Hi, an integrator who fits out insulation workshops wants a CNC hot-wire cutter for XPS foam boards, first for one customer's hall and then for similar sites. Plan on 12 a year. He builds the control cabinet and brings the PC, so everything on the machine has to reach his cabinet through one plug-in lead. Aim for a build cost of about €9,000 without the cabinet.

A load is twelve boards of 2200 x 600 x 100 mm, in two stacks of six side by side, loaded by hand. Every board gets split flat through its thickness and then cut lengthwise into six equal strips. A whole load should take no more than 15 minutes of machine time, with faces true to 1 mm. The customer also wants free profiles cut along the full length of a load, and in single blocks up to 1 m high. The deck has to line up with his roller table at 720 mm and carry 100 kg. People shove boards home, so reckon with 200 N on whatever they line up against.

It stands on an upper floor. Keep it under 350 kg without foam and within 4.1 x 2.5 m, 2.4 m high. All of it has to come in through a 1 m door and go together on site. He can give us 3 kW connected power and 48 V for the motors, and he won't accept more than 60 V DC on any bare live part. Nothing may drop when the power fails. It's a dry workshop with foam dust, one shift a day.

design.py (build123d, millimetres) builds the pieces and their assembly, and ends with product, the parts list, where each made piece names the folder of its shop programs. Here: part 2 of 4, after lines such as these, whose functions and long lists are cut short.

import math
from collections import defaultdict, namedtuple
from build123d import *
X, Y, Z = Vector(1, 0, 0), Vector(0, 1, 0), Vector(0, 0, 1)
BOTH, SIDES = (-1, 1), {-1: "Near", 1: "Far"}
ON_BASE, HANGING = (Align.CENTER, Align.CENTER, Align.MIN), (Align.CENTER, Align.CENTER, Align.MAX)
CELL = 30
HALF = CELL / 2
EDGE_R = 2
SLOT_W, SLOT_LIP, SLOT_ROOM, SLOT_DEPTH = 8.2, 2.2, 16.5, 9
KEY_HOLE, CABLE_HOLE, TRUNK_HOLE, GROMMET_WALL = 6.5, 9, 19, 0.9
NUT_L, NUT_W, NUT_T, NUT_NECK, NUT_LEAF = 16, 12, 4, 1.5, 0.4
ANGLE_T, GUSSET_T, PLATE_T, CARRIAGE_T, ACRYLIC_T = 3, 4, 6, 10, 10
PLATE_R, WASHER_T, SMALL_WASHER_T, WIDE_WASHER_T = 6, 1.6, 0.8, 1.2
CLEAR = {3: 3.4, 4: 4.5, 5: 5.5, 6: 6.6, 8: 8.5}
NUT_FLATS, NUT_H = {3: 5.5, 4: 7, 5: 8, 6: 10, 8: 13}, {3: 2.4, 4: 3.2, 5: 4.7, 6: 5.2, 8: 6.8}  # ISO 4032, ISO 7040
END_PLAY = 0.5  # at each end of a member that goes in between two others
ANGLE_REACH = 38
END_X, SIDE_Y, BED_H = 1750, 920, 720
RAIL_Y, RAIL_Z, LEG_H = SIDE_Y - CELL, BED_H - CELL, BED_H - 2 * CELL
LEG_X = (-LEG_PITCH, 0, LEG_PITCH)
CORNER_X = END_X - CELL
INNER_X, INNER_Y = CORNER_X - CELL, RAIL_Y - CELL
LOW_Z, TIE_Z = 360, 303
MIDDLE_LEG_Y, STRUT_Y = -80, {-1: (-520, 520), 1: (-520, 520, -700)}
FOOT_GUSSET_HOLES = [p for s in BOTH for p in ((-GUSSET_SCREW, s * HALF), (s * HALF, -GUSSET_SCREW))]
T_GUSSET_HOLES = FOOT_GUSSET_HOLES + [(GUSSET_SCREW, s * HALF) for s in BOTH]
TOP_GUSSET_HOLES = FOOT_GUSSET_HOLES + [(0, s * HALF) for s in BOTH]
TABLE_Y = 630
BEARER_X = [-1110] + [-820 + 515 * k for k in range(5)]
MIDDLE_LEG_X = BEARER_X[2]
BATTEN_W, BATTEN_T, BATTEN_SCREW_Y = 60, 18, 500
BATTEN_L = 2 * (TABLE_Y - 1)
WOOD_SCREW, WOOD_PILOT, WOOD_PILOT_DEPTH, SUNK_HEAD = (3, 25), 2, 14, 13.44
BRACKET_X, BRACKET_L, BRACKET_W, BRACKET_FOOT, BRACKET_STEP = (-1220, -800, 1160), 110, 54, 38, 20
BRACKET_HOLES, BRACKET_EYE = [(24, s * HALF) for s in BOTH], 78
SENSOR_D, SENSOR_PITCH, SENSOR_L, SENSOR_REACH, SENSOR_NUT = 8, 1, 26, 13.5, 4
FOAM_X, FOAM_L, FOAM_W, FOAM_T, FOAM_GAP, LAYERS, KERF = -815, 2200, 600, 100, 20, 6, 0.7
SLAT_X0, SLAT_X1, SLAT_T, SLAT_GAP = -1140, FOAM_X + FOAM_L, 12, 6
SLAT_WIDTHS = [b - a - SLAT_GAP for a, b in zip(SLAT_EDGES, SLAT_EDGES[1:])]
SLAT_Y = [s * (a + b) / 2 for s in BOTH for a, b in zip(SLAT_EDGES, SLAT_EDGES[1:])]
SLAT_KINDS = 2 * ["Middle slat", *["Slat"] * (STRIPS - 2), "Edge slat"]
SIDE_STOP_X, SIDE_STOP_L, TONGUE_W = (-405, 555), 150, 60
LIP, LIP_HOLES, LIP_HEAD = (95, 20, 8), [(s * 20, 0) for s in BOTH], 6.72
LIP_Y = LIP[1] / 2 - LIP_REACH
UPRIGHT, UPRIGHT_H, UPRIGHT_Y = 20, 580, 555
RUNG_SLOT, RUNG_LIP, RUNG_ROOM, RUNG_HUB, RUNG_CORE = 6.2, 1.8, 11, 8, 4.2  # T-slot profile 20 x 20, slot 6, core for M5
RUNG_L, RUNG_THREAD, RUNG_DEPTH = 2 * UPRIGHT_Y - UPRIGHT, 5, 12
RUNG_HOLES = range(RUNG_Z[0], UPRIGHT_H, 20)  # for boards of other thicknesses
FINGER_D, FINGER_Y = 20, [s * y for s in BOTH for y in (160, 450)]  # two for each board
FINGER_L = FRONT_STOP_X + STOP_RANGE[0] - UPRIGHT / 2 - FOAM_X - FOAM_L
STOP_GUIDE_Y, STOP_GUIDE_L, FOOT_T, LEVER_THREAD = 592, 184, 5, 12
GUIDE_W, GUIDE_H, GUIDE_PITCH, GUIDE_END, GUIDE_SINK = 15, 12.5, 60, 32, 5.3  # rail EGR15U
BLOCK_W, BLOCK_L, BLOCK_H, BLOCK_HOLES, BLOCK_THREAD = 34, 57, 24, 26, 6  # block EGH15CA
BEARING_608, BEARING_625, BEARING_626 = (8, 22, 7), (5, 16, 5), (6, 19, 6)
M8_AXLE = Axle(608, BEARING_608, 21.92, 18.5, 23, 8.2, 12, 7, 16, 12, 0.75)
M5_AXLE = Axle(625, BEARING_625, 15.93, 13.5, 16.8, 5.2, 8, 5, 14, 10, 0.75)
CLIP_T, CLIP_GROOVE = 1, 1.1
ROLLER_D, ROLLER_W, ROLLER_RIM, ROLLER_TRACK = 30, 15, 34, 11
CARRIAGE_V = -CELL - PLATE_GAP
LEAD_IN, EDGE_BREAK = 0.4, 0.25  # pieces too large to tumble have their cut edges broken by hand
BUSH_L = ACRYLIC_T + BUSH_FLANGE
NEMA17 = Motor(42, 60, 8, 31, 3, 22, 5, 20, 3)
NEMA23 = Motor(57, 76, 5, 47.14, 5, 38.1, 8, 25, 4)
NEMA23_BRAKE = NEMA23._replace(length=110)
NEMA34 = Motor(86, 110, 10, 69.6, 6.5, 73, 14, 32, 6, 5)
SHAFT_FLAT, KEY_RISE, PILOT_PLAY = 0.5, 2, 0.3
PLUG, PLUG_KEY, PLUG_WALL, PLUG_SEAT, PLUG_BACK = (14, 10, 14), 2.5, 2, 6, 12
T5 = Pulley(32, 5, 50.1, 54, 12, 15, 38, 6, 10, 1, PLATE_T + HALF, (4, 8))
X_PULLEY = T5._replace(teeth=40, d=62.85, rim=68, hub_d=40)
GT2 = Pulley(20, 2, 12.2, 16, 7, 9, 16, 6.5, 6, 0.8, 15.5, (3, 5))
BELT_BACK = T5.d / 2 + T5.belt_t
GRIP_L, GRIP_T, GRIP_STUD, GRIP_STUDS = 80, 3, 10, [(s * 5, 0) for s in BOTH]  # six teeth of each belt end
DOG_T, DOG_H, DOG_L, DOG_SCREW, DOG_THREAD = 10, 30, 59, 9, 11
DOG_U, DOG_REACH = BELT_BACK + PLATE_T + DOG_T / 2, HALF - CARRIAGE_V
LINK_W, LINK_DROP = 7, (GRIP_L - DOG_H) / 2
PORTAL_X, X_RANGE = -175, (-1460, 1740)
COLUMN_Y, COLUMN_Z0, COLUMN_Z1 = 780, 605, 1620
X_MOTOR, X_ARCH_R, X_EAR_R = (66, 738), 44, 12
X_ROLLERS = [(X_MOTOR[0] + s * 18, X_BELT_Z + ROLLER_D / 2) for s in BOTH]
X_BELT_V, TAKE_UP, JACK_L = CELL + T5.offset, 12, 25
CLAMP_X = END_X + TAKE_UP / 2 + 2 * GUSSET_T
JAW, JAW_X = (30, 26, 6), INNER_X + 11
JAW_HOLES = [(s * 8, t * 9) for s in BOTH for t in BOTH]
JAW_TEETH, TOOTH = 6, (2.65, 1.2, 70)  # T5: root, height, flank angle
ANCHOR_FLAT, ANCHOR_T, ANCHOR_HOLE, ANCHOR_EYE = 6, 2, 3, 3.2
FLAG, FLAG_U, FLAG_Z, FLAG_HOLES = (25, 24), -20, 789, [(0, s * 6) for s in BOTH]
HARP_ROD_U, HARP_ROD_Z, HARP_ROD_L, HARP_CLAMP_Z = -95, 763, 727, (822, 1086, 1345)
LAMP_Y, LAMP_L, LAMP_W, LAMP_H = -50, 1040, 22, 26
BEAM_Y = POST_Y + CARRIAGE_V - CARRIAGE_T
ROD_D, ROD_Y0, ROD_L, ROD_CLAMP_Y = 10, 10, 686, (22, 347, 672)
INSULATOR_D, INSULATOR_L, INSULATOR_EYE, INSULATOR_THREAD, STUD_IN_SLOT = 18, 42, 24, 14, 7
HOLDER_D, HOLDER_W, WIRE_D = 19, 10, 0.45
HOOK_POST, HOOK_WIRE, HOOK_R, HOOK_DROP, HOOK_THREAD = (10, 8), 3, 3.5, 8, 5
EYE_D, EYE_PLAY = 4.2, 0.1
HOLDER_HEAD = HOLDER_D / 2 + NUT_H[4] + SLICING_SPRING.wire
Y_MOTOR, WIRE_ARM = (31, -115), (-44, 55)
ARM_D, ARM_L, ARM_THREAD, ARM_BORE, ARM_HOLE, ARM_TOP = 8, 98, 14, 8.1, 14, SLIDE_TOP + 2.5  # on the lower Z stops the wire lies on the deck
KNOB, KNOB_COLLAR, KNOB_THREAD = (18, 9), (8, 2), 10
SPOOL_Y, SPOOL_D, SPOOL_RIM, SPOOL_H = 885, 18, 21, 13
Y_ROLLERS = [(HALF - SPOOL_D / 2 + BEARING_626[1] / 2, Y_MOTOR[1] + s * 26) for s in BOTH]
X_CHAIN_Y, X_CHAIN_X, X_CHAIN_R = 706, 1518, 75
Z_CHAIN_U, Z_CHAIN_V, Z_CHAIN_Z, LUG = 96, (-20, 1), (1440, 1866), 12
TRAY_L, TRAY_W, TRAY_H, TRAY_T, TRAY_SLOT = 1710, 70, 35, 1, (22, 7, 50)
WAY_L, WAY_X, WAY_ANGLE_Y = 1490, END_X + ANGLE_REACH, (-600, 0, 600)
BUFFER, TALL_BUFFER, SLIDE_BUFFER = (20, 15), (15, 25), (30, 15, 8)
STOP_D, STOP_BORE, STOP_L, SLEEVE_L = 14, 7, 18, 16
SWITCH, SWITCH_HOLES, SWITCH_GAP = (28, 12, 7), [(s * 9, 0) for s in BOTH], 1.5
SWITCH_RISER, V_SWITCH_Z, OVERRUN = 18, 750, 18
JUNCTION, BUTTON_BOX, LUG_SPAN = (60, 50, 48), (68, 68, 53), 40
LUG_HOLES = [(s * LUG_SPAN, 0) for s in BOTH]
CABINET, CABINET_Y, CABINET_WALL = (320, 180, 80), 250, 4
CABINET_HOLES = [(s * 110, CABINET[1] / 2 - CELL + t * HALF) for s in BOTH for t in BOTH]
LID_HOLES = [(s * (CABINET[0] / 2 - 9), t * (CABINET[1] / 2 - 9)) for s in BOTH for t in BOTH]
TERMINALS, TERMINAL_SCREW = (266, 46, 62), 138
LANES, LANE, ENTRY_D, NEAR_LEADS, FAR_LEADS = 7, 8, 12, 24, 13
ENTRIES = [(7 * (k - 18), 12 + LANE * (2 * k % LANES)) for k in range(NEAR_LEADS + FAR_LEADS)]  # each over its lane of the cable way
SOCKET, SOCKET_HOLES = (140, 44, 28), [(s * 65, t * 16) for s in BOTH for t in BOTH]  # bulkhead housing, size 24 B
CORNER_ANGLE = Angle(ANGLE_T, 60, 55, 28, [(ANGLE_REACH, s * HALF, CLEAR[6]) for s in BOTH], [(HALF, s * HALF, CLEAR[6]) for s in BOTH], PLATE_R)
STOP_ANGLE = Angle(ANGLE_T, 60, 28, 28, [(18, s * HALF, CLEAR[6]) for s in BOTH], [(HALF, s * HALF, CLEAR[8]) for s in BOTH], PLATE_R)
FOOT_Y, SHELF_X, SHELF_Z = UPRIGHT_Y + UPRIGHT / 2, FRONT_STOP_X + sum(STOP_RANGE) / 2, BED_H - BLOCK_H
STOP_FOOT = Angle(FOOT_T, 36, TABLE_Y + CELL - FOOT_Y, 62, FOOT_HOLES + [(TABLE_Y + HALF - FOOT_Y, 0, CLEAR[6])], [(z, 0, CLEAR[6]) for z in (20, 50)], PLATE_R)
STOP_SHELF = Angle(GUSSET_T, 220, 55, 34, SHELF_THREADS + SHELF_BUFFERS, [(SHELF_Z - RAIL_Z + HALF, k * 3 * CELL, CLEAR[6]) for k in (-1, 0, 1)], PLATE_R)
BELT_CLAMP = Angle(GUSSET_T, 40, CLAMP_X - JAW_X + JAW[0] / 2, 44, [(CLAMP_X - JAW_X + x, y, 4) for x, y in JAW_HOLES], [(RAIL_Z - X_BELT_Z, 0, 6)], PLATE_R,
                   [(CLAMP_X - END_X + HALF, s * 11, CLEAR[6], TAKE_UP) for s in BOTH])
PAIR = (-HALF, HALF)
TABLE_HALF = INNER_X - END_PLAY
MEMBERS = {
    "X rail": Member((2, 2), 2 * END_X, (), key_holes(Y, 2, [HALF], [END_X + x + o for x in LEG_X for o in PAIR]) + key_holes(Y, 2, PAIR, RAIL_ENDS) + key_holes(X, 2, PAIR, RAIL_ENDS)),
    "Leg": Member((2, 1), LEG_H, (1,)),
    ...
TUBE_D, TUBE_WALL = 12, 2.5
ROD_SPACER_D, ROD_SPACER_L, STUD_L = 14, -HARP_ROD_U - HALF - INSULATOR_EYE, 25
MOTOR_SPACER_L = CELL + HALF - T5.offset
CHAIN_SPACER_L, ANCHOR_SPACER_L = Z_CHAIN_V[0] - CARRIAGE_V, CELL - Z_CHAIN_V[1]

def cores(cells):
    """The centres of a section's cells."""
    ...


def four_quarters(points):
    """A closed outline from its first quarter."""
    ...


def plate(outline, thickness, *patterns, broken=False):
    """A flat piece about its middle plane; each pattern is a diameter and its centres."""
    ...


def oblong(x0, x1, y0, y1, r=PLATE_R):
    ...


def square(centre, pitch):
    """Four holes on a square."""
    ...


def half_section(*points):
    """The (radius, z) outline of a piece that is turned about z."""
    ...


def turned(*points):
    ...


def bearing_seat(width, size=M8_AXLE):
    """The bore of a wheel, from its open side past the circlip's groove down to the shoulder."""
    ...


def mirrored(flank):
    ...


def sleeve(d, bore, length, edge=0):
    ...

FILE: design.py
def make_switch_riser():
    with BuildPart() as riser:
        Box(*SWITCH[:2], SWITCH_RISER, align=ON_BASE)
        with Locations(SWITCH_HOLES):
            Hole(CLEAR[3] / 2)
    return riser.part


def make_home_flag():
    """Steel, for the inductive switch under a harp."""
    with BuildPart() as flag:
        Box(*FLAG, BUSH_L, align=ON_BASE)
        with Locations(FLAG_HOLES):
            Hole(4 / 2)
    return flag.part


def rod(length):
    with BuildPart() as bar:
        Cylinder(ROD_D / 2, length, align=ON_BASE)
    return bar.part


def make_harp_rod():
    return rod(HARP_ROD_L)


def make_slicing_rod():
    return rod(ROD_L)


def make_stop_post():
    return sleeve(STOP_D, STOP_BORE, STOP_L)


def make_motor_spacer():
    return sleeve(TUBE_D, TUBE_D - 2 * TUBE_WALL, MOTOR_SPACER_L)


def make_chain_spacer():
    return sleeve(TUBE_D, TUBE_D - 2 * TUBE_WALL, CHAIN_SPACER_L)


def make_anchor_spacer():
    return sleeve(TUBE_D, TUBE_D - 2 * TUBE_WALL, ANCHOR_SPACER_L)


def pillar(d, length, threads, depth):
    """A round bar with a thread in its foot and one in its tip."""
    with BuildPart() as bar:
        Cylinder(d / 2, length, align=ON_BASE)
        for z, thread in zip((0, length), threads):
            with Locations((0, 0, z)):
                Cylinder(thread / 2, 2 * depth, mode=Mode.SUBTRACT)
    return bar.part


def rung_section():
    face = UPRIGHT / 2
    flank = [(RUNG_HUB / 2, -RUNG_SLOT / 2), (face - 2 * RUNG_LIP, -RUNG_ROOM / 2), (face - RUNG_LIP, -RUNG_ROOM / 2), (face - RUNG_LIP, -RUNG_SLOT / 2), (face, -RUNG_SLOT / 2)]
    with BuildSketch() as section:
        RectangleRounded(UPRIGHT, UPRIGHT, EDGE_R)
        with PolarLocations(0, 4):
            Polygon(*mirrored(flank), align=None, mode=Mode.SUBTRACT)
        Circle(RUNG_CORE / 2, mode=Mode.SUBTRACT)
    return section.sketch


def make_rung():
    with BuildPart() as rung:
        extrude(rung_section(), RUNG_L, dir=Z)
        with Locations((0, 0, 0), (0, 0, RUNG_L)):
            Cylinder(RUNG_THREAD / 2, 2 * RUNG_DEPTH, mode=Mode.SUBTRACT)
        with Locations([Plane((0, 0, RUNG_L / 2 + y), z_dir=X) for y in FINGER_Y]):
            Hole(CLEAR[RUNG_THREAD] / 2)
    return rung.part


def make_stop_finger():
    """Insulating laminate; it reaches from a rung between the portal's wires to the end of a board."""
    with BuildPart() as finger:
        Cylinder(FINGER_D / 2, FINGER_L, align=ON_BASE)
        Cylinder(RUNG_THREAD / 2, RUNG_DEPTH, align=ON_BASE, mode=Mode.SUBTRACT)
    return finger.part


def make_rod_spacer():
    return pillar(ROD_SPACER_D, ROD_SPACER_L, (6, 6), INSULATOR_THREAD)


def make_wire_arm():
    """Takes the current from the terminal on top of a cross slide down to the single wire."""
    return pillar(ARM_D, ARM_L, (4, 4), ARM_THREAD)


def make_stop_upright():
    with BuildPart() as upright:
        Box(UPRIGHT, UPRIGHT, UPRIGHT_H, align=ON_BASE)
        with Locations([Plane((0, 0, z), z_dir=X) for z in RUNG_HOLES]):
            Hole(CLEAR[RUNG_THREAD] / 2)
        chamfer(upright.edges(), EDGE_BREAK)
        with Locations([Plane((0, 0, z), z_dir=X) for z, _, _ in STOP_FOOT.holes_b]):
            Hole(6 / 2)
    return upright.part


def slat(width):
    with BuildPart() as board:
        Box(SLAT_X1 - SLAT_X0, width, SLAT_T, align=(Align.MIN, Align.CENTER, Align.MAX))
        with Locations([(x - SLAT_X0, 0) for x in BEARER_X]):
            CounterSinkHole(CLEAR[3] / 2, WOOD_SCREW[0], counter_sink_angle=90)
    return board.part


def make_slat():
    return slat(SLAT_WIDTHS[1])


def make_middle_slat():
    return slat(SLAT_WIDTHS[0])


def make_edge_slat():
    return slat(SLAT_WIDTHS[-1])


def make_batten():
    with BuildPart() as batten:
        Box(BATTEN_W, BATTEN_L, BATTEN_T, align=HANGING)
        with Locations([(0, y) for y in SLAT_Y]):
            Hole(WOOD_PILOT / 2, WOOD_PILOT_DEPTH)
        with Locations([(s * HALF, s * BATTEN_SCREW_Y) for s in BOTH]):
            CounterSinkHole(CLEAR[6] / 2, SUNK_HEAD / 2, counter_sink_angle=90)
    return batten.part


# ---------------------------------------------------------------- bought: fasteners and bearings


def screw(d, length, head, key):
    """A shank down from z = 0 under this head outline, with a hexagon socket."""
    top = head[-1][1]
    with BuildPart() as fastener:
        revolve(half_section((0, -length), (d / 2, -length), *head, (0, top)), Axis.Z)
        with BuildSketch(Plane.XY.offset(top)):
            RegularPolygon(key / 2, 6, major_radius=False)
        extrude(amount=-0.55 * key, mode=Mode.SUBTRACT)
    return fastener.part


def make_cap_screw(d, length):
    head, key = {3: (5.5, 2.5), 4: (7, 3), 5: (8.5, 4), 6: (10, 5), 8: (13, 6)}[d]  # ISO 4762
    return screw(d, length, [(d / 2, 0), (head / 2, 0), (head / 2, d)], key)


def make_button_screw(d, length):
    head, key = {4: (7.6, 2.5), 5: (9.5, 3), 6: (10.5, 4), 8: (14, 5)}[d]  # ISO 7380
    return screw(d, length, [(d / 2, 0), (head / 2, 0), (0.46 * head, 0.22 * d), (0.23 * head, 0.55 * d)], key)


def make_sunk_screw(d, length, head):
    return screw(d, length, [(d / 2, (d - head) / 2), (head / 2, 0)], 2 * d / 3)


def make_set_screw(d, length):
    return screw(d, length, [(d / 2, 0)], d / 2)


def make_nut(d, collar=0, thin=0):
    flats, height = NUT_FLATS[d], thin or NUT_H[d]
    with BuildPart() as nut:
        with BuildSketch():
            RegularPolygon(flats / 2, 6, major_radius=False)
        extrude(amount=height)
        Cylinder(0.44 * flats, height + collar, align=ON_BASE)
        Hole(d / 2)
    return nut.part


def make_slot_nut(d):
    """Its origin lies in the face of the profile, with x along the slot. Its leaf bears on the slot's floor, so it stays where it is pushed; it also rolls in through the mouth."""
    back, end = -SLOT_LIP - NUT_T, NUT_L / 2
    with BuildPart() as nut:
        with Locations((0, 0, -SLOT_LIP)):
            Box(NUT_L, NUT_W, NUT_T, align=HANGING)
            Box(NUT_L, SLOT_W - 0.4, NUT_NECK, align=ON_BASE)
        chamfer(nut.edges().filter_by(Axis.X).group_by(Axis.Z)[0], NUT_NECK)
        extrude(half_section((end, back), (end - NUT_LEAF, back), (end - 2 - NUT_LEAF, -SLOT_DEPTH), (end - 2, -SLOT_DEPTH)), 2, both=True)
        Hole(d / 2)
    return nut.part


def make_spring_anchor(size):
    """A stud with a flat, pierced tip; z = 0 is the face that it is screwed into."""
    tip = size.length - size.sunk
    with BuildPart() as anchor:
        with Locations((0, 0, tip)):
            Cylinder(size.d / 2, size.length, align=HANGING)
            Cylinder(ANCHOR_FLAT / 2, ANCHOR_FLAT, align=HANGING)
            with GridLocations(ANCHOR_T + ANCHOR_FLAT, 0, 2, 1):
                Box(ANCHOR_FLAT, ANCHOR_FLAT, ANCHOR_FLAT, align=HANGING, mode=Mode.SUBTRACT)
        with Locations(Plane((0, 0, tip - ANCHOR_FLAT / 2), z_dir=X)):
            Hole(ANCHOR_HOLE / 2)
    return anchor.part


def make_hook_post():
    d, height = HOOK_POST
    with BuildPart() as post:
        add(make_buffer(d, height))
        with Locations((0, 0, height)):
            Hole(4 / 2, HOOK_THREAD + 1)
    return post.part


def make_wire_hook():
    """Its thread lies below z = 0, and it opens toward -x."""
    with BuildPart() as hook:
        Cylinder(4 / 2, HOOK_THREAD, align=HANGING)
        Cylinder(4 / 2, HOOK_DROP - HOOK_R + 2, align=ON_BASE)
        with BuildSketch(Plane.YZ), Locations((0, HOOK_DROP - HOOK_R)):
            Circle(HOOK_WIRE / 2)
        revolve(axis=Axis((0, 0, HOOK_DROP), -Y), revolution_arc=260)
    return hook.part


def make_terminal_knob():
    (d, height), (collar, neck) = KNOB, KNOB_COLLAR
    with BuildPart() as knob:
        with BuildSketch(Plane.XY.offset(neck)):
            Circle(d / 2)
            with PolarLocations(d / 2, 12):
                Rectangle(1, 1.5, mode=Mode.SUBTRACT)
        extrude(amount=height - neck)
        Cylinder(collar / 2, neck, align=ON_BASE)
        Cylinder(4 / 2, KNOB_THREAD, align=HANGING)
    return knob.part


def make_inner_ring(bore, outside, width):
    return sleeve(bore + 0.32 * (outside - bore), bore, width)


def make_outer_ring(bore, outside, width):
    """With its balls and its two seals, which lie below the faces."""
    seal, land, sunk = (bore + 0.33 * (outside - bore)) / 2, outside / 2 - 2, 0.2
    return turned((seal, sunk), (land, sunk), (land, 0), (outside / 2, 0), (outside / 2, width), (land, width), (land, width - sunk), (seal, width - sunk))


def make_circlip(size):
    with BuildPart() as clip:
        add(sleeve(size.clip, size.shoulder, CLIP_T))
        Box(size.clip, 5, 2 * CLIP_T, align=(Align.MIN, Align.CENTER, Align.CENTER), mode=Mode.SUBTRACT)
    return clip.part


def make_stop_sleeve():
    return sleeve(BUFFER[0], 0.97 * STOP_D, SLEEVE_L)


def make_buffer(d, height):
    return turned((0, -STUD_IN_SLOT), (3, -STUD_IN_SLOT), (3, 0), (d / 2, 0), (d / 2, height), (0, height))


def make_slide_buffer():
    with BuildPart() as buffer:
        Box(*SLIDE_BUFFER, align=ON_BASE)
        Cylinder(6 / 2, STUD_IN_SLOT, align=HANGING)
    return buffer.part


def make_clamp_lever():
    with BuildPart() as lever:
        revolve(half_section((0, -LEVER_THREAD), (3, -LEVER_THREAD), (3, 0), (6.5, 0), (6.5, 24), (0, 24)), Axis.Z)
        with BuildSketch(Plane.XY.offset(18)), Locations((15, 0)):
            SlotOverall(30, 7)
        extrude(amount=6)
    return lever.part


def make_spring(size):
    """From eye to eye along x."""
    neck = EYE_D / 2 + 4
    with BuildPart() as spring:
        with BuildSketch(Plane.YZ.offset(neck)):
            Circle(size.d / 2)
            Circle(size.d / 2 - size.wire, mode=Mode.SUBTRACT)
        extrude(amount=size.fitted - 2 * neck)
        with BuildSketch():
            for eye, way in ((0, 1), (size.fitted, -1)):
                with Locations((eye + way * neck, 0)):
                    Rectangle(size.wire, size.d - size.wire)
                with Locations((eye + way * neck / 2, 0)):
                    Rectangle(neck, size.wire)
                with Locations((eye, 0)):
                    Circle(EYE_D / 2 + size.wire)
                    Circle(EYE_D / 2, mode=Mode.SUBTRACT)
        extrude(amount=size.wire / 2, both=True)
    return spring.part


# ---------------------------------------------------------------- bought: drives


def plug_section():
    """One cut corner keys it."""
    with BuildSketch() as section:
        Rectangle(*PLUG[:2])
        chamfer(section.vertices().sort_by_distance(PLUG)[0], PLUG_KEY)
    return section.sketch


def make_motor_plug():
    with BuildPart() as plug:
        extrude(plug_section(), PLUG[2], dir=Z)
    return plug.part


def make_motor(size):
    """End housings and stator behind the face at z = 0, with the room for the rotor, four through screws and a socket on the +x side."""
    blind = size.hole == size.screw
    with BuildPart() as case:
        with BuildSketch() as stack:
            Rectangle(size.side, size.side)
            chamfer(stack.vertices(), 4 if blind else size.side - size.pitch + 1.3 * size.screw)
        extrude(amount=-size.length)
        with BuildSketch():
            RectangleRounded(size.side, size.side, 5)
        extrude(amount=-size.flange)
        with BuildSketch(*[Plane.XY.offset(-share * size.length) for share in (0.25, 0.72)]):
            Rectangle(size.side + 2, size.side + 2)
            Rectangle(size.side - 1, size.side - 1, mode=Mode.SUBTRACT)
        extrude(amount=0.8, mode=Mode.SUBTRACT)
        Cylinder(size.pilot / 2, 1.6, align=ON_BASE)
        with Locations((0, 0, -size.length / 2)):
            Cylinder(0.3 * size.side + 0.2, 0.6 * size.length + 0.2, mode=Mode.SUBTRACT)
        Hole(size.shaft / 2 + 0.05, size.length - 3)
        with GridLocations(size.pitch, size.pitch, 2, 2):
            Hole(size.hole / 2, 5 if blind else size.flange)
        with Locations((0, 0, -size.length)), GridLocations(0.58 * size.side, 0.58 * size.side, 2, 2):
            Hole(0.045 * size.side, 2)
        socket = Plane((size.side / 2, 0, PLUG_BACK - size.length), x_dir=Y, z_dir=X)
        with Locations(socket):
            Box(PLUG[0] + 2 * PLUG_WALL, PLUG[1] + 2 * PLUG_WALL, PLUG_WALL + PLUG_SEAT, align=ON_BASE)
        extrude(socket.offset(PLUG_WALL) * plug_section(), PLUG_SEAT, dir=X, mode=Mode.SUBTRACT)
    return case.part


def make_rotor(size):
    """The magnet rotor on its shaft, which has a key or a flat."""
    with BuildPart() as rotor:
        with Locations((0, 0, size.reach)):
            Cylinder(size.shaft / 2, size.reach + size.length - 4, align=HANGING)
        chamfer(rotor.edges().sort_by(Axis.Z)[-1], LEAD_IN)
        with Locations((0, 0, -size.length / 2)):
            Cylinder(0.3 * size.side, 0.6 * size.length)
        if size.key:
            with Locations((size.shaft / 2 + KEY_RISE, 0, 5)):
                Box(size.key, size.key, size.reach - 7, align=(Align.MAX, Align.CENTER, Align.MIN))
        else:
            with Locations((size.shaft / 2 - SHAFT_FLAT, 0, 4)):
                Box(size.shaft, size.shaft, size.reach, align=(Align.MIN, Align.CENTER, Align.MIN), mode=Mode.SUBTRACT)
    return rotor.part


def toothed_wheel(size):
    with BuildPart() as wheel:
        with BuildSketch():
            Circle(size.d / 2)
            with PolarLocations(size.d / 2, size.teeth):
                Rectangle(0.7 * size.pitch, 0.55 * size.pitch, mode=Mode.SUBTRACT)
        extrude(amount=size.track / 2, both=True)
        with Locations([(0, 0, s * (size.track + size.width) / 4) for s in BOTH]):
            Cylinder(size.rim / 2, (size.width - size.track) / 2)
    return wheel.part


def make_pulley(size, motor):
    with BuildPart() as pulley:
        add(toothed_wheel(size))
        with Locations((0, 0, -size.width / 2)):
            Cylinder(size.hub_d / 2, size.hub_l, align=HANGING)
        Hole(motor.shaft / 2 + 0.01)
        if motor.key:
            Box(motor.shaft / 2 + KEY_RISE + 0.3, motor.key + 0.03, 3 * size.width, align=(Align.MIN, Align.CENTER, Align.CENTER), mode=Mode.SUBTRACT)  # DIN 6885
        with Locations(Plane((size.hub_d / 2, 0, -(size.width + size.hub_l) / 2), z_dir=X)):
            Hole(size.screw[0] / 2, size.hub_d / 2)
    return pulley.part


def make_idler():
    with BuildPart() as idler:
        add(toothed_wheel(T5))
        revolve(half_section(*bearing_seat(T5.width, M8_AXLE._replace(seat=BEARING_608[1] - 0.01)), (0, -T5.width / 2), (0, T5.width / 2)), Axis.Z, mode=Mode.SUBTRACT)
    return idler.part


def make_lift_belt(span, clamp):
    """An open length round the pulley at the origin and the idler above it; each end has a hole for one stud of the grip."""
    # The ends butt between the studs; the belt is drawn closed
    with BuildPart() as belt:
        with BuildSketch(), Locations((0, span / 2)):
            SlotCenterToCenter(span, 2 * BELT_BACK, rotation=90)
            SlotCenterToCenter(span, T5.d, rotation=90, mode=Mode.SUBTRACT)
        extrude(amount=T5.belt_w / 2, both=True)
        with Locations([Plane((BELT_BACK, clamp - LINK_DROP + z, 0), z_dir=X) for z, _ in GRIP_STUDS]):
            Hole(CLEAR[3] / 2, 2 * T5.belt_t)
    return belt.part


# An omega belt is one length, fixed at both ends. The loop that travels with the carriage is drawn apart from the straight run


def belt_loop(size, roller_d, spread, drop):
    """From under one roller, over the pulley at the origin, to under the other."""
    t = size.belt_t
    turn = math.atan2(-drop, spread) + math.acos((size.d / 2 + t + roller_d / 2) / math.hypot(spread, drop))
    with BuildPart() as loop:
        with BuildSketch():
            with BuildLine():
                for on_pulley, on_roller in ((size.d / 2, roller_d / 2 + t), (size.d / 2 + t, roller_d / 2)):
                    leaves = [(s * on_pulley * math.cos(turn), on_pulley * math.sin(turn)) for s in BOTH]
                    ThreePointArc(leaves[0], (0, on_pulley), leaves[1])
                    for s, leave in zip(BOTH, leaves):
                        meet = s * (spread - on_roller * math.cos(turn)), -drop - on_roller * math.sin(turn)
                        Line(leave, meet)
                        TangentArc((s * spread, -drop - on_roller), meet, tangent=(-s, 0))
                for s in BOTH:
                    Line((s * spread, -drop - roller_d / 2), (s * spread, -drop - roller_d / 2 - t))
            make_face()
        extrude(amount=size.belt_w / 2, both=True)
        split(bisect_by=Plane((0, t / 20 - drop - roller_d / 2, 0), z_dir=Y))
    return loop.part


def make_x_belt_loop():
    return belt_loop(X_PULLEY, ROLLER_D, X_ROLLERS[1][0] - X_MOTOR[0], X_MOTOR[1] - X_ROLLERS[1][1])


def make_y_belt_loop():
    return belt_loop(GT2, BEARING_626[1], Y_ROLLERS[1][1] - Y_MOTOR[1], Y_MOTOR[0] - Y_ROLLERS[1][0])


def clamped_teeth():
    """Seen from the side, standing on z = 0."""
    with BuildSketch(Plane.XZ) as teeth, GridLocations(T5.pitch, 0, JAW_TEETH, 1):
        Trapezoid(*TOOTH, align=(Align.CENTER, Align.MIN))
    return teeth.sketch


def make_x_belt():
    """Its back lies on z = 0."""
    teeth = clamped_teeth()
    with BuildPart() as belt:
        Box(2 * JAW_X + JAW[0], T5.belt_w, T5.belt_t, align=ON_BASE)
        for s in BOTH:
            extrude(Pos(s * JAW_X, 0, T5.belt_t) * teeth, T5.belt_w / 2, both=True)
    return belt.part


def make_clamp_plate():
    with BuildPart() as clamp:
        Box(*JAW, align=ON_BASE)
        extrude(clamped_teeth(), JAW[1] / 2, both=True, mode=Mode.SUBTRACT)
        with Locations(JAW_HOLES):
            Hole(CLEAR[4] / 2)
    return clamp.part


def make_y_belt():
    """Each end is an eye, crimped tight round a spool."""
    with BuildPart() as belt:
        with BuildSketch():
            with Locations((0, (SPOOL_D + GT2.belt_t) / 2)):
                Rectangle(2 * SPOOL_Y, GT2.belt_t)
            with GridLocations(2 * SPOOL_Y, 0, 2, 1):
                Circle(SPOOL_D / 2 + 1.5 * GT2.belt_t)
                Circle(0.975 * SPOOL_D / 2, mode=Mode.SUBTRACT)
        extrude(amount=GT2.belt_w / 2, both=True)
    return belt.part


def make_belt_grip():
    """Its two studs go through the ends of the belt, one through each."""
    with BuildPart() as grip:
        Box(GRIP_L, T5.belt_w, GRIP_T, align=HANGING)
        with Locations(GRIP_STUDS):
            Cylinder(3 / 2, GRIP_STUD, align=ON_BASE)
    return grip.part


def guide_section(play):
    """The rail with a ball track in each flank, across y."""
    side = GUIDE_W / 2 + play
    flank = [(side, 0), (side, 5.5 + play), (side - 1.2, 7), (side, 8.5 - play), (side, GUIDE_H + play)]
    return half_section(*flank, *[(-x, z) for x, z in flank[::-1]])


def make_guide_rail(length):
    with BuildPart() as rail:
        extrude(guide_section(0), length, dir=Y)
        with Locations([(0, y, GUIDE_H) for y in range(GUIDE_END, length, GUIDE_PITCH)]):
            CounterBoreHole(CLEAR[4] / 2, 7.5 / 2, GUIDE_SINK)
    return rail.part


def make_guide_block():
    with BuildPart() as block:
        with Locations((0, 0, BLOCK_H)):
            Box(BLOCK_W, BLOCK_L, BLOCK_H - 4, align=HANGING)
            with GridLocations(BLOCK_HOLES, BLOCK_HOLES, 2, 2):
                Hole(4 / 2, BLOCK_THREAD)
        extrude(guide_section(0.03), BLOCK_L, both=True, mode=Mode.SUBTRACT)
    return block.part


# ---------------------------------------------------------------- bought: cable ways and electrics


def chain_screws():
    """The two holes in a chain's end tongue."""
    return [(-HALF - CELL * k, 0) for k in range(2)]


def chain_links(loop):
    """The middle and the span of each link, from the fixed end round the bend to the moving end."""
    end, pitch = Vector(loop.way[-1]), loop.chain.pitch
    pins = [X * (k * pitch) for k in range(loop.links + 1)]
    with BuildLine():
        bend = JernArc(pins[-1], X, loop.r, 180)
        back = Spline(bend @ 1, *loop.way[:-1], end + X * pitch, tangents=(-X, -X))
    for curve in (bend, back):
        count = round(curve.length / pitch)
        pins += [curve @ ((k + 1) / count) for k in range(count)]
    return [((a + b) / 2, b - a) for a, b in zip(pins, pins[1:] + [end])]


def make_chain(loop, riding):
    """Links of two cheeks and two bars, with a bracket on the end link: the fixed run, or all that lies beyond it."""
    size, links = loop.chain, chain_links(loop)
    links, end, side = (links[loop.links:], Vector(loop.way[-1]), loop.tongue or 1) if riding else (links[:loop.links + 3], Vector(), -1)
    places = [Plane(middle, x_dir=span, z_dir=Z).location for middle, span in links]
    half, lap = size.height / 2, size.height / 6
    with BuildSketch() as cheek:
        with Locations(places):
            Polygon(*four_quarters([(size.pitch / 2 + lap / 2, half / 3), (size.pitch / 2 - lap, half)]), align=None)
        with Locations(end):
            Rectangle(LUG, size.height)
        with Locations([middle + span / 2 for middle, span in links[:-1]]):
            Circle(lap, mode=Mode.SUBTRACT)
    with BuildPart() as chain:
        with BuildSketch():
            if loop.tongue:
                with Locations(end + Vector(-CELL, side * (half - size.wall / 2))):
                    Rectangle(2 * CELL, size.wall)
            else:
                with Locations(end + Vector(-LUG / 2, side * (half + LUG / 2))):
                    Rectangle(LUG, LUG)
                    Circle(CLEAR[size.screw] / 2, mode=Mode.SUBTRACT)
        extrude(amount=size.width / 2, both=True)
        for z in (-size.width / 2, size.width / 2 - size.wall):
            extrude(cheek.sketch.moved(Pos(0, 0, z)), size.wall, dir=Z)
        with Locations(places), GridLocations(0, size.height - size.wall, 1, 2):
            Box(size.bar, size.wall, size.width - 2 * size.wall)
        if loop.tongue:
            with Locations([Plane(end + X * x, z_dir=Y) for x, _ in chain_screws()]):
                Cylinder(CLEAR[size.screw] / 2, size.height, mode=Mode.SUBTRACT)
        split(bisect_by=Plane(Y * (half + (1 if riding else 0.2)), z_dir=Y if riding else -Y))
    return chain.solids().sort_by(SortBy.VOLUME)[-1]


def make_grommet(d, barb, blind=False):
    hole, bore, wall = d / 2, d / 2 - GROMMET_WALL, -SLOT_LIP
    inside = [(bore, -1), (0, -1), (0, END_PLAY)] if blind else [(bore, END_PLAY)]
    return turned(*inside, (hole + 0.8, END_PLAY), (hole + 0.8, 0), (hole, 0), (hole, wall), (hole + barb, wall), (hole - 0.3, wall - 1.5), (bore, wall - 1.5))


def tray_screws():
    """Along the tray from the table leg, and outward from its middle."""
    return [(HALF, TABLE_Y + CELL + ANGLE_REACH - X_CHAIN_Y)] + [(CORNER_X - ANGLE_REACH, o) for o in PAIR]


def way_screws():
    """Along the cable way from its near end."""
    return [(WAY_L / 2 + y + o, 0) for y in WAY_ANGLE_Y for o in PAIR]


def tray(start, length, holes):
    slot_l, slot_w, pitch = TRAY_SLOT
    with BuildPart() as channel:
        with BuildSketch(Plane.YZ.offset(start)):
            Rectangle(TRAY_W, TRAY_H, align=(Align.CENTER, Align.MIN))
            with Locations((0, TRAY_T)):
                Rectangle(TRAY_W - 2 * TRAY_T, TRAY_H, align=(Align.CENTER, Align.MIN), mode=Mode.SUBTRACT)
        extrude(amount=length)
        with BuildSketch(Plane.XZ), Locations([(pitch * (k + 1), TRAY_H / 2 + 2 * (-1) ** k) for k in range(length // pitch - 1)]):
            Rectangle(slot_l, slot_w)
        extrude(amount=TRAY_W, both=True, mode=Mode.SUBTRACT)
        with Locations(holes):
            Hole(CLEAR[6] / 2)
    return channel.part

def make_cable_tray():
    return tray(END_PLAY, TRAY_L, list({(x, s * y) for x, y in tray_screws() for s in BOTH}) + [(X_CHAIN_X - x, y) for x, y in chain_screws()])


def make_cable_way():
    return tray(0, WAY_L, way_screws())


def lugs(span=LUG_SPAN):
    """The foot of a unit that two M6 screws hold."""
    return plate(oblong(-span - 9, span + 9, -9, 9), GUSSET_T, (CLEAR[6], [(s * span, 0) for s in BOTH])).moved(Pos(0, 0, GUSSET_T / 2))


def make_junction_box(size=JUNCTION):
    with BuildPart() as box:
        Box(*size, align=ON_BASE)
        fillet(box.edges().filter_by(Axis.Z), 4)
        chamfer(box.edges().group_by(Axis.Z)[-1], 1.5)
        add(lugs())
    return box.part


def make_stop_button():
    """A 22 mm mushroom button in its box."""
    top = BUTTON_BOX[2]
    with BuildPart() as button:
        add(make_junction_box(BUTTON_BOX))
        revolve(half_section((0, top), (11, top), (11, top + 16), (20, top + 16), (20, top + 24), (12, top + 30), (0, top + 30)), Axis.Z)
    return button.part


def make_beacon():
    with BuildPart() as beacon:
        revolve(half_section((0, 0), (28, 0), (28, 35), (25, 35), (25, 85), (17, 98), (0, 100)), Axis.Z)
        add(lugs())
    return beacon.part


def make_strip_light():
    with BuildPart() as lamp:
        Box(LAMP_L, LAMP_W, LAMP_H, align=ON_BASE)
        fillet(lamp.edges().filter_by(Axis.X).group_by(Axis.Z)[-1], LAMP_W / 2 - 1)
        add(lugs(LAMP_L / 2 + 10))
    return lamp.part


def make_home_switch():
    with BuildPart() as switch:
        Box(*SWITCH, align=ON_BASE)
        with Locations([(x, y, SWITCH[2]) for x, y in SWITCH_HOLES]):
            CounterBoreHole(CLEAR[3] / 2, 6 / 2, SWITCH[2] / 2)
    return switch.part


def make_portal_switch():
    """A threaded barrel; z = 0 is the back of its bracket's face."""
    with BuildPart() as switch, Locations((0, 0, SENSOR_REACH)):
        Cylinder(SENSOR_D / 2, SENSOR_L, align=HANGING)
    return switch.part


def make_terminal_box():
    """Its back lies on z = 0; membrane entries in the -y wall, the socket's window in the +x wall."""
    length, height, depth = CABINET
    with BuildPart() as box:
        Box(*CABINET, align=ON_BASE)
        fillet(box.edges().filter_by(Axis.Z), PLATE_R)
        with Locations((0, 0, CABINET_WALL)):
            Box(length - 2 * CABINET_WALL, height - 2 * CABINET_WALL, depth, align=ON_BASE, mode=Mode.SUBTRACT)
        with Locations([(x, y, depth) for x, y in LID_HOLES]):
            Box(12, 12, depth, align=HANGING)
            Hole(4 / 2, 10)
        with Locations([(x, y, 0) for x, y in CABINET_HOLES]):
            Hole(CLEAR[6] / 2, CABINET_WALL)
        with Locations([(s * TERMINAL_SCREW, 0, 0) for s in BOTH]):
            Hole(4 / 2, CABINET_WALL)
        with Locations([Plane((x, -height / 2, z), z_dir=Y) for x, z in ENTRIES]):
            Hole(ENTRY_D / 2, CABINET_WALL)
        with BuildSketch(Plane((length / 2, 0, depth / 2), x_dir=Y, z_dir=X)):
            Rectangle(SOCKET[0] - 30, SOCKET[1] - 10)
            with Locations(SOCKET_HOLES):
                Circle(4 / 2)
        extrude(amount=-CABINET_WALL, mode=Mode.SUBTRACT)
    return box.part


def make_terminal_lid():
    return plate(oblong(-CABINET[0] / 2, CABINET[0] / 2, -CABINET[1] / 2, CABINET[1] / 2), CABINET_WALL, (CLEAR[4], LID_HOLES))


def make_terminal_strip():
    """Terminals on a 35 mm rail."""
    with BuildPart() as strip:
        Box(2 * TERMINAL_SCREW + 14, 35, 2, align=ON_BASE)
        Box(*TERMINALS, align=ON_BASE)
        with Locations((0, 0, TERMINALS[2])), GridLocations(10, 0, 25, 1):
            Box(1, TERMINALS[1], 4, mode=Mode.SUBTRACT)
        with GridLocations(2 * TERMINAL_SCREW, 0, 2, 1):
            Hole(CLEAR[4] / 2)
    return strip.part


def make_socket():
    length, width, height = SOCKET
    with BuildPart() as socket:
        Box(length, width, 4, align=ON_BASE)
        Box(length - 26, width, height, align=ON_BASE)
        with Locations((0, 0, height)):
            Box(length - 34, width - 8, 16, align=HANGING, mode=Mode.SUBTRACT)
        with Locations(SOCKET_HOLES):
            Hole(CLEAR[4] / 2)
    return socket.part


def make_foam_board():
    with BuildPart() as board:
        Box(FOAM_L, FOAM_W, FOAM_T, align=(Align.MIN, Align.CENTER, Align.MIN))
        with Locations((PORTAL_X + HARP_ROD_U - ROD_D / 2 - KERF - FOAM_X, 0, FOAM_T / 2)):
            Box(FOAM_L, FOAM_W, KERF, align=(Align.MIN, Align.CENTER, Align.CENTER), mode=Mode.SUBTRACT)
    return board.part


# ---------------------------------------------------------------- placing and order of assembly

PLACES, BODIES, NUTS = defaultdict(list), defaultdict(list, frame=[]), defaultdict(list)
ORDER, JOINS, JOINTS, COUPLES, STOPS, CABLES = [], [], [], [], [], []
MOTORS, DECK, FREE_ENTRIES = defaultdict(list), [], {-1: ENTRIES[1:NEAR_LEADS], 1: ENTRIES[:NEAR_LEADS - 1:-1]}


def listed(vector):
    return [round(v, 3) + 0.0 for v in vector]


def member_at(point):
    """The length of profile that a point lies in, and its direction."""
    for name, member in MEMBERS.items():
        for number, place in enumerate(PLACES[name], 1):
            p = (place.inverse() * Pos(point)).position
            if abs(p.X) < member.cells[0] * HALF and abs(p.Y) < member.cells[1] * HALF and 0 < p.Z < member.length:
                return f"{name}-{number}", place.z_axis.direction
    raise ValueError(f"no profile at {point}")


class Bench:
    """Sets copies on one body, from an origin of its own and mirrored by sx and sy, and notes the order in which they go in."""

    def __init__(self, body="frame", origin=(0, 0, 0), sx=1, sy=1, steps=ORDER):
        self.body, self.origin, self.sx, self.sy, self.steps = body, Vector(origin), sx, sy, steps

    def way(self, v):
        v = Vector(v)
        return Vector(self.sx * v.X, self.sy * v.Y, v.Z)

    def point(self, p):
        return self.origin + self.way(p)

    def on(self, body):
        return Bench(body, self.origin, self.sx, self.sy, self.steps)

    def aside(self, body=None):
        """A group that is built apart and brought in whole."""
        return Bench(body or self.body, self.origin, self.sx, self.sy, [])

    def place(self, piece, at, z=Z, x=None):
        x = x or (Y if abs(z.X) > 0.5 else X)
        PLACES[piece].append(Plane(self.point(at), x_dir=self.way(x), z_dir=self.way(z)).location)
        BODIES[self.body].append(f"{piece}-{len(PLACES[piece])}")
        return BODIES[self.body][-1]

    def lay(self, piece, at, x, y):
        """A piece that is the same on both faces, turned over on the mirrored side."""
        return self.place(piece, at, x.cross(y) * (self.sx * self.sy), x)

    def fit(self, copies, come=Z, travel=40):
        self.steps.append({"put": copies, "from": listed(self.way(come)), "travel": travel} if self.steps else {"put": copies})
        return copies

    def add(self, piece, at, z=Z, x=None, come=None, travel=40):
        return self.fit([self.place(piece, at, z, x)], come or z, travel)[0]

    def closed(self):
        """Ends a group, and gives the name by which it is put in."""
        name = self.steps[0]["put"][0].lstrip("@").lower() + " set"
        ORDER.append({"group": name, "steps": self.steps})
        return "@" + name

    def bring(self, group, come=Z, travel=80, along_with=()):
        self.fit([group.closed(), *along_with], come, travel)

    def push_aside(self, copy, move):
        """For the last step."""
        self.steps[-1]["aside"] = {copy: listed(self.way(move))}

    def feed_in(self, copy, *moves):
        self.steps.append({"put": [copy], "path": [listed(self.way(move)) for move in moves]})

    def thread(self, *copies):
        self.steps.append({"put": list(copies), "in_place": "threaded"})
        return copies[0]

    def hook(self, springs, anchors):
        self.steps.append({"put": springs, "in_place": "opened"})
        JOINS.extend([spring, anchor, "linked"] for spring, anchor in zip(springs, anchors))

    def screws(self, piece, points, out):
        return self.fit([self.place(piece, p, out) for p in points], out, float(piece.rpartition("x")[2]) + 5 if "x" in piece else 20)

    def slot_nuts(self, points, out, d=6):
        for p in points:
            member, along = member_at(self.point(Vector(p) - out))
            NUTS[member].append(self.place(f"Slot nut M{d}", p, out, along))

    def bolt(self, points, out, grip, piece=None, d=6):
        """Screws through a thickness of grip into slot nuts under these points of a profile's face."""
        self.slot_nuts(points, out, d)
        return self.screws(piece or f"Button screw M6x{10 if grip <= GUSSET_T else 12}", [Vector(p) + out * grip for p in points], out)

    def plate(self, piece, at, x, y, out, t, holes):
        """A flat plate bolted on the profiles behind it."""
        copy = self.fit([self.lay(piece, Vector(at) + out * t / 2, x, y)], out, 15)[0]
        self.bolt(spots(at, x, y, holes), out, t)
        return copy

    def unit(self, piece, at, out, x, holes=LUG_HOLES, grip=GUSSET_T, fixing=None, d=6):
        copy = self.add(piece, at, out, x, travel=15)
        self.bolt(spots(at, x, out.cross(x), holes), out, grip, fixing, d)
        return copy

    def home_switch(self, at, out, x, raised=False, piece="Home switch"):
        rise = SWITCH_RISER * raised
        if raised:
            self.add("Switch riser", at, out, x, travel=15)
        self.add(piece, Vector(at) + out * rise, out, x, travel=10)
        self.bolt(spots(at, x, out.cross(x), SWITCH_HOLES), out, rise + SWITCH[2] / 2, "Cap screw M3x30" if raised else "Cap screw M3x10", 3)

    def buffer(self, at, out, piece="Buffer"):
        self.slot_nuts([at], out)
        return self.add(piece, at, out, travel=12)

    def end_stop(self, at, out):
        """A steel post in a rubber sleeve, which the edge of a carriage plate meets."""
        post = self.unit("Stop post", at, out, X, [(0, 0)], STOP_L, "Button screw M6x25")
        rubber = self.add("Stop sleeve", at, out, travel=25)
        JOINS.append([post, rubber, "press"])
        return rubber

    def corner(self, at, a, b, bolted="ab", piece="Corner angle", size=CORNER_ANGLE):
        """A corner angle with its long leg along a and its short one along b."""
        self.add(piece, at, b, a, a + b, 15)
        for leg, holes, along, out in (("a", size.holes_a, a, b), ("b", size.holes_b, b, a)):
            if leg in bolted:
                self.bolt(spots(at, along, a.cross(b), holes), out, size.t)

    def member(self, name, start, along, across, screwed=(), row=None):
        """A length of profile with its slot nuts, as a group. The heads of the screws in its ends slide into another member's slot."""
        group, size = self.aside(), MEMBERS[name]
        group.fit(NUTS[group.add(name, start, along, across)], along, size.length + NUT_L)
        group.end_screws(name, start, along, across, screwed, row)
        return group

    def end_screws(self, name, start, along, across, ends, row=None):
        size = MEMBERS[name]
        for end in ends:
            out = along * (2 * end - 1)
            centres = [c for c in cores(size.cells) if row in (None, c[0])]
            self.screws("Button screw M8x16", spots(Vector(start) + along * (end * size.length) + out * SLOT_LIP, across, along.cross(across), centres), out)

    def spin(self, name, at, axis):
        """A body of its own that turns about this axis."""
        name = f"{name} {sum(j['name'].startswith(name) for j in JOINTS) + 1}"
        JOINTS.append({"name": name, "type": "hinge", "on": self.body, "moves": name, "at": listed(self.point(at)), "axis": [abs(v) for v in axis]})
        return name


def spots(at, x, y, holes):
    return [Vector(at) + x * hole[0] + y * hole[1] for hole in holes]


def axle(bench, name, tyre, at, out, spacer, reach, length, grip=None, come=None, along=Z):
    """A wheel, roller or idler on its bearing, spacer and screw; with grip, the screw passes through the plate to a lock nut. An eccentric points along the track."""
    at, size = Vector(at), M5_AXLE if tyre == "Small wheel" else M8_AXLE
    d, _, width = size.bearing
    ring, joint = at - out * width / 2, bench.spin(name, at, out)
    throw = along * size.throw if "ccentric" in spacer else None
    wheel = bench.aside(joint)
    copy = wheel.add(tyre, at, out)
    outer, _ = wheel.fit([wheel.place(f"Bearing {size.number} outer", ring, out), bench.place(f"Bearing {size.number} inner", ring, out)], out, 15)
    JOINS.append([outer, copy, "press"])
    wheel.fit([wheel.place("Circlip" if size is M8_AXLE else "Small circlip", ring + out * width, out)], out, 15)
    if come:
        wheel.fit([bench.place(spacer, ring - out * reach, out)], -out, 15)
    else:
        bench.add(spacer, ring - out * reach - (throw or Vector()), out, throw, travel=20)
    bench.bring(wheel, come or out, 30)
    bench.screws(f"Cap screw M{d}x{length}", [ring + out * width], out)
    if grip:
        if name.endswith("wheel"):
            washer, t = ("Washer M8", WASHER_T) if size is M8_AXLE else ("Wide washer M5", WIDE_WASHER_T)
            bench.screws(washer, [ring - out * (reach + grip)], -out)
            grip += t
        bench.screws(f"Lock nut M{d}", [ring - out * (reach + grip)], -out)
    return joint, copy


def stepper(bench, slide, size, pulley, at, out, lead=X):
    """A motor whose face lies at this point, with its pulley, and its plug on the side of the lead."""
    at, joint = Vector(at), bench.spin(f"{slide} rotor", at, out)
    rotor = bench.on(joint)
    MOTORS[slide].append(bench.fit([bench.place(f"{slide} motor", at, out, lead), rotor.place(f"{slide} motor rotor", at, out)], -out))
    holes = square((0, 0), size.pitch)
    if size is NEMA17:
        bench.screws("Cap screw M3x10", spots(at + out * PLATE_T, X, out.cross(X), holes), out)
    else:
        bench.screws({NEMA34: "Cap screw M6x16", NEMA23: "Cap screw M4x12", NEMA23_BRAKE: "Cap screw M4x10"}[size], spots(at - out * size.flange, X, out.cross(X), holes), -out)
    plug = bench.add("Motor plug", at + out * (PLUG_BACK - size.length) + lead * (size.side / 2 + PLUG_WALL), lead, out.cross(lead) * (bench.sx * bench.sy), travel=10)
    JOINS.append([plug, MOTORS[slide][-1][0], "press"])
    copy = rotor.add("X pulley" if pulley is X_PULLEY else f"Pulley bore {size.shaft}", at + out * pulley.offset, out)
    (d, length), seat = pulley.screw, size.shaft / 2 + (KEY_RISE if size.key else -SHAFT_FLAT)
    rotor.screws(f"Set screw M{d}x{length}", [at + out * (pulley.offset - (pulley.width + pulley.hub_l) / 2) + X * (seat + length)], X)
    return joint, copy


def lift_drive(slide, drive, idler, sense, grip, belt):
    """A belt round pulley and idler, tied to the carriage: one turn lifts it by teeth x pitch, 160 mm."""
    COUPLES.append({"follows": drive[0], "drive": slide, "ratio": sense * 360 / (T5.teeth * T5.pitch), "between": [drive[1], grip], "belt": belt})
    COUPLES.append({"follows": idler[0], "drive": drive[0], "between": [idler[1], drive[1]], "belt": belt})


def omega_drive(slide, drive, rollers, pulley, sense, belt, loop):
    """The pulley hauls its carriage along a fixed belt, by teeth x pitch a turn; the rollers run on the belt's back."""
    COUPLES.append({"follows": drive[0], "drive": slide, "ratio": sense * 360 / (pulley.teeth * pulley.pitch), "between": [drive[1], belt], "belt": loop})
    COUPLES.extend({"follows": joint, "drive": slide, "between": [roller, belt], "friction": True} for joint, roller in rollers)


def dog(bench, z, grip):
    """The belt dog on a carriage plate."""
    bench.add("Belt dog", (DOG_U, CARRIAGE_V, z), Y, X)
    heights = [z + s * DOG_SCREW for s in BOTH]
    bench.screws("Washer M4", [(DOG_U, CARRIAGE_V - grip, h) for h in heights], -Y)
    bench.screws("Cap screw M4x20", [(DOG_U, CARRIAGE_V - grip - SMALL_WASHER_T, h) for h in heights], -Y)


def lift_belt(bench, body, piece, motor_z, dog_z):
    """The belt goes over the idler and down both slots, and its ends are clamped to the link in the open, under the profile.

    The link then runs up its slot to the dog. The motor goes on last; with it off, a belt is changed the same way.
    """
    joint, carriage, z = bench.aside(body), bench.on(body), dog_z - LINK_DROP
    grip = joint.add("Belt grip", (T5.d / 2, HALF, z), X, Z)
    belt = joint.thread(bench.lay(piece, (0, HALF, motor_z), X, Z))
    joint.add("Belt link", (BELT_BACK + PLATE_T / 2, HALF, z), X, Z)
    joint.screws("Nut M3", spots((BELT_BACK + PLATE_T, HALF, z), Z, Y, GRIP_STUDS), X)
    bench.bring(joint, -Z, dog_z - motor_z)
    seats = [Vector(DOG_U + DOG_T / 2, HALF, dog_z + s * DOG_SCREW) for s in BOTH]
    carriage.screws("Washer M4", seats, X)
    carriage.screws("Cap screw M4x16", [p + X * SMALL_WASHER_T for p in seats], X)
    return grip, belt


def insulated_rod(bench, piece, start, along, out, feet, holders, spacer=0, nuts=()):
    """A live rod on insulators. Their screws slide into a slot and are tightened from behind to 2 N m, so that each eye lines up with the rod.

    Each holder is (how far along the rod, the side of its terminal, the side of its set screw). Slot nuts that lie between the insulators slide in with them.
    """
    start, feet, group = Vector(start), [Vector(p) for p in feet], bench.aside()
    group.add(piece, start, along)
    insulators = [group.place("Insulator", p + out * spacer, out, along) for p in feet]
    group.fit(insulators + [group.lay("Wire holder", start + along * far, side, lock) for far, side, lock in holders], along, HARP_ROD_L)
    group.screws("Set screw M6x12", [p + out * (spacer + INSULATOR_EYE + ROD_D / 2 + 12) for p in feet], out)
    for far, _, lock in holders:
        group.screws("Set screw M4x8", [start + along * far + lock * (ROD_D / 2 + 8)], lock)
    if spacer:
        group.screws(f"Stud M6x{STUD_L}", [p + out * (spacer - STUD_L / 2) for p in feet], -out)
        group.fit([group.place("Rod spacer", p, out) for p in feet], -out)
    group.screws("Washer M6", [p - out * SLOT_LIP for p in feet], -out)
    group.screws("Button screw M6x16", [p - out * (SLOT_LIP + WASHER_T) for p in feet], -out)
    bench.bring(group, along, BEAM_Y, [bench.place("Slot nut M6", p, out, along) for p in nuts])


def terminals(bench, holders, out):
    """A screw and a nut on each of these holders, with a wire's loop or a lead's lug between them."""
    bench.screws("Nut M4", [Vector(p) + out * HOLDER_D / 2 for p in holders], out)
    bench.screws("Cap screw M4x8", [Vector(p) + out * HOLDER_HEAD for p in holders], out)


def hooked(bench, piece, size, pin, out, fixing):
    """A spring that pulls along x; a nut clamps its eye under the head of a screw."""
    pin, hook = Vector(pin), bench.aside()
    hook.add(piece, pin - X * EYE_PLAY, out, -X)
    hook.screws(fixing, [pin + out * size.wire / 2], out)
    hook.screws("Nut M4", [pin - out * size.wire / 2], -out)
    bench.bring(hook, out, 20)


def side_frame(sy):
    bed = Bench(sy=sy)
    side = bed.member("X rail", (-END_X, RAIL_Y, RAIL_Z), X, Y)
    for x in LEG_X:
        side.bring(bed.member("Leg", (x, SIDE_Y - HALF, 0), Z, X, (1,)), X, END_X - x + 2 * CELL)
    bed.bring(side)


def end_frame(sx):
    bed, beam = Bench(sx=sx), ("End beam", (CORNER_X, -INNER_Y, RAIL_Z), Y, X)
    end = bed.member(*beam)
    if sx > 0:
        end.bring(bed.member("Leg", (CORNER_X - HALF, MIDDLE_LEG_Y, 0), Z, Y, (1,)), -Y, INNER_Y)
    for y in STRUT_Y[sx]:
        end.bring(bed.member("End strut", (END_X - HALF, y, TIE_Z + CELL), Z, Y, (0, 1)), Y * math.copysign(1, y), SIDE_Y - abs(y))
    for s in BOTH:
        seats = spots((CLAMP_X, s * (COLUMN_Y + X_BELT_V), LEG_H), -X, Y, BELT_CLAMP.slots)
        end.fit([end.place("Slot nut M6", p, -Z, Y) for p in seats], Y * s, 2 * CELL)
    end.end_screws(*beam, (0, 1))
    end.bring(bed.member("End tie", (END_X - HALF, -INNER_Y, TIE_Z), Y, Z, (0, 1)), Y, 2 * INNER_Y)
    for s in BOTH:
        end.bring(bed.member("Corner leg", (CORNER_X, s * RAIL_Y, 0), Z, X, (1,)), -Z, LEG_H)
        if sx > 0:
            end.corner((CORNER_X, MIDDLE_LEG_Y + s * CELL, TIE_Z), Y * s, -X)
    bed.bring(end, X)


def braces(sy):
    bed = Bench(sy=sy)
    for x in (-CORNER_X, *LEG_X):
        bed.bring(bed.member("Lower rail", (x + CELL + END_PLAY, SIDE_Y - HALF, LOW_Z), X, Z), Y)
    for x in LEG_X:
        bed.plate("T gusset", (x, SIDE_Y, LOW_Z), X, Z, Y, GUSSET_T, T_GUSSET_HOLES)
    for s in BOTH:
        bed.plate("Foot gusset", (s * CORNER_X, SIDE_Y, LOW_Z), X * s, Z, Y, GUSSET_T, FOOT_GUSSET_HOLES)
        bed.plate("Top gusset", (s * CORNER_X, SIDE_Y, RAIL_Z), X * s, Z, Y, GUSSET_T, TOP_GUSSET_HOLES)


def table():
    bed = Bench()
    grid = bed.member("Table rail", (-TABLE_HALF, -TABLE_Y - HALF, RAIL_Z), X, Z)
    for x in BEARER_X:
        bearer = bed.member("Bearer", (x, -TABLE_Y, RAIL_Z - HALF), Y, X, (0, 1))
        if x == MIDDLE_LEG_X:
            bearer.bring(bed.member("Leg", (x, MIDDLE_LEG_Y, 0), Z, X, (1,)), -Y, TABLE_Y)
        grid.bring(bearer, X, END_X - x)
    grid.bring(bed.member("Table rail", (-TABLE_HALF, TABLE_Y + HALF, RAIL_Z), X, Z), -X, END_X - BEARER_X[0])
    for s in BOTH:
        grid.bring(bed.member("Table leg", (0, s * TABLE_Y, 0), Z, Y * s, (1,), row=HALF), X, END_X)
        seats = spots((SHELF_X, s * TABLE_Y, SHELF_Z), -Z, X, STOP_SHELF.holes_b)
        grid.fit([grid.place("Slot nut M6", p, Y * -s, X) for p in seats], X, STOP_SHELF.width + CELL)
    bed.bring(grid, Z, BED_H + CELL)
    for sy in BOTH:
        side = Bench(sy=sy)
        for s in BOTH:
            side.corner((s * INNER_X, TABLE_Y + CELL, RAIL_Z), X * -s, Y)
    bed.fit([bed.place("Batten", (x, 0, RAIL_Z + BATTEN_T)) for x in BEARER_X])
    bed.bolt([(x + s * HALF, s * BATTEN_SCREW_Y, RAIL_Z) for x in BEARER_X for s in BOTH], Z, BATTEN_T, "Sunk screw M6x25")
    DECK.extend(bed.fit([bed.place(kind, (SLAT_X0, y, BED_H)) for kind, y in zip(SLAT_KINDS, SLAT_Y)]))
    bed.screws("Wood screw 3x25", [(x, y, BED_H) for x in BEARER_X for y in SLAT_Y], Z)


def side_stops():
    near, face = Bench(sy=-1), TABLE_Y + CELL
    for x in SIDE_STOP_X:
        stop = near.member("Side stop", (x - SIDE_STOP_L / 2, face + HALF, RAIL_Z), X, Z)
        ends = {s: Vector(x + s * SIDE_STOP_L / 2, face, RAIL_Z) for s in BOTH}
        for s, end in ends.items():
            stop.add("Stop angle", end, Y, X * s, X * s)
            stop.screws("Button screw M8x16", spots(end + X * s * ANGLE_T, Y, Z, STOP_ANGLE.holes_b), X * s)
        near.bring(stop, Y)
        near.bolt([p for s, end in ends.items() for p in spots(end, X * s, Z, STOP_ANGLE.holes_a)], Y, ANGLE_T)
        lip, root = near.aside(), Vector(x, face + HALF, BED_H)
        lip.add("Stop tongue", root, Z, -X)
        lip.add("Stop lip", root + Vector(0, LIP_Y, GUSSET_T))
        lip.screws("Sunk screw M3x10", spots(root + Y * LIP_Y, X, Y, LIP_HOLES), -Z)
        near.bring(lip)
        near.bolt(spots(root, X, Y, LIP_HOLES), Z, GUSSET_T)


def rail_brackets():
    """Their switches see the vane on the near column where the portal's wires leave the load, and where the portal comes under either beam."""
    near = Bench(sy=-1)
    for x in BRACKET_X:
        foot, bracket = Vector(x, TABLE_Y + CELL, RAIL_Z), near.aside()
        eye = foot + Vector(BRACKET_EYE, BRACKET_STEP)
        bracket.add("Rail bracket", foot, Y)
        bracket.add("Portal switch", eye, Y)
        bracket.screws("Switch nut", [eye], -Y)
        bracket.screws("Switch nut", [eye + Y * ANGLE_T], Y)
        near.bring(bracket, Y)
        near.bolt(spots(foot, X, Z, BRACKET_HOLES), Y, ANGLE_T)
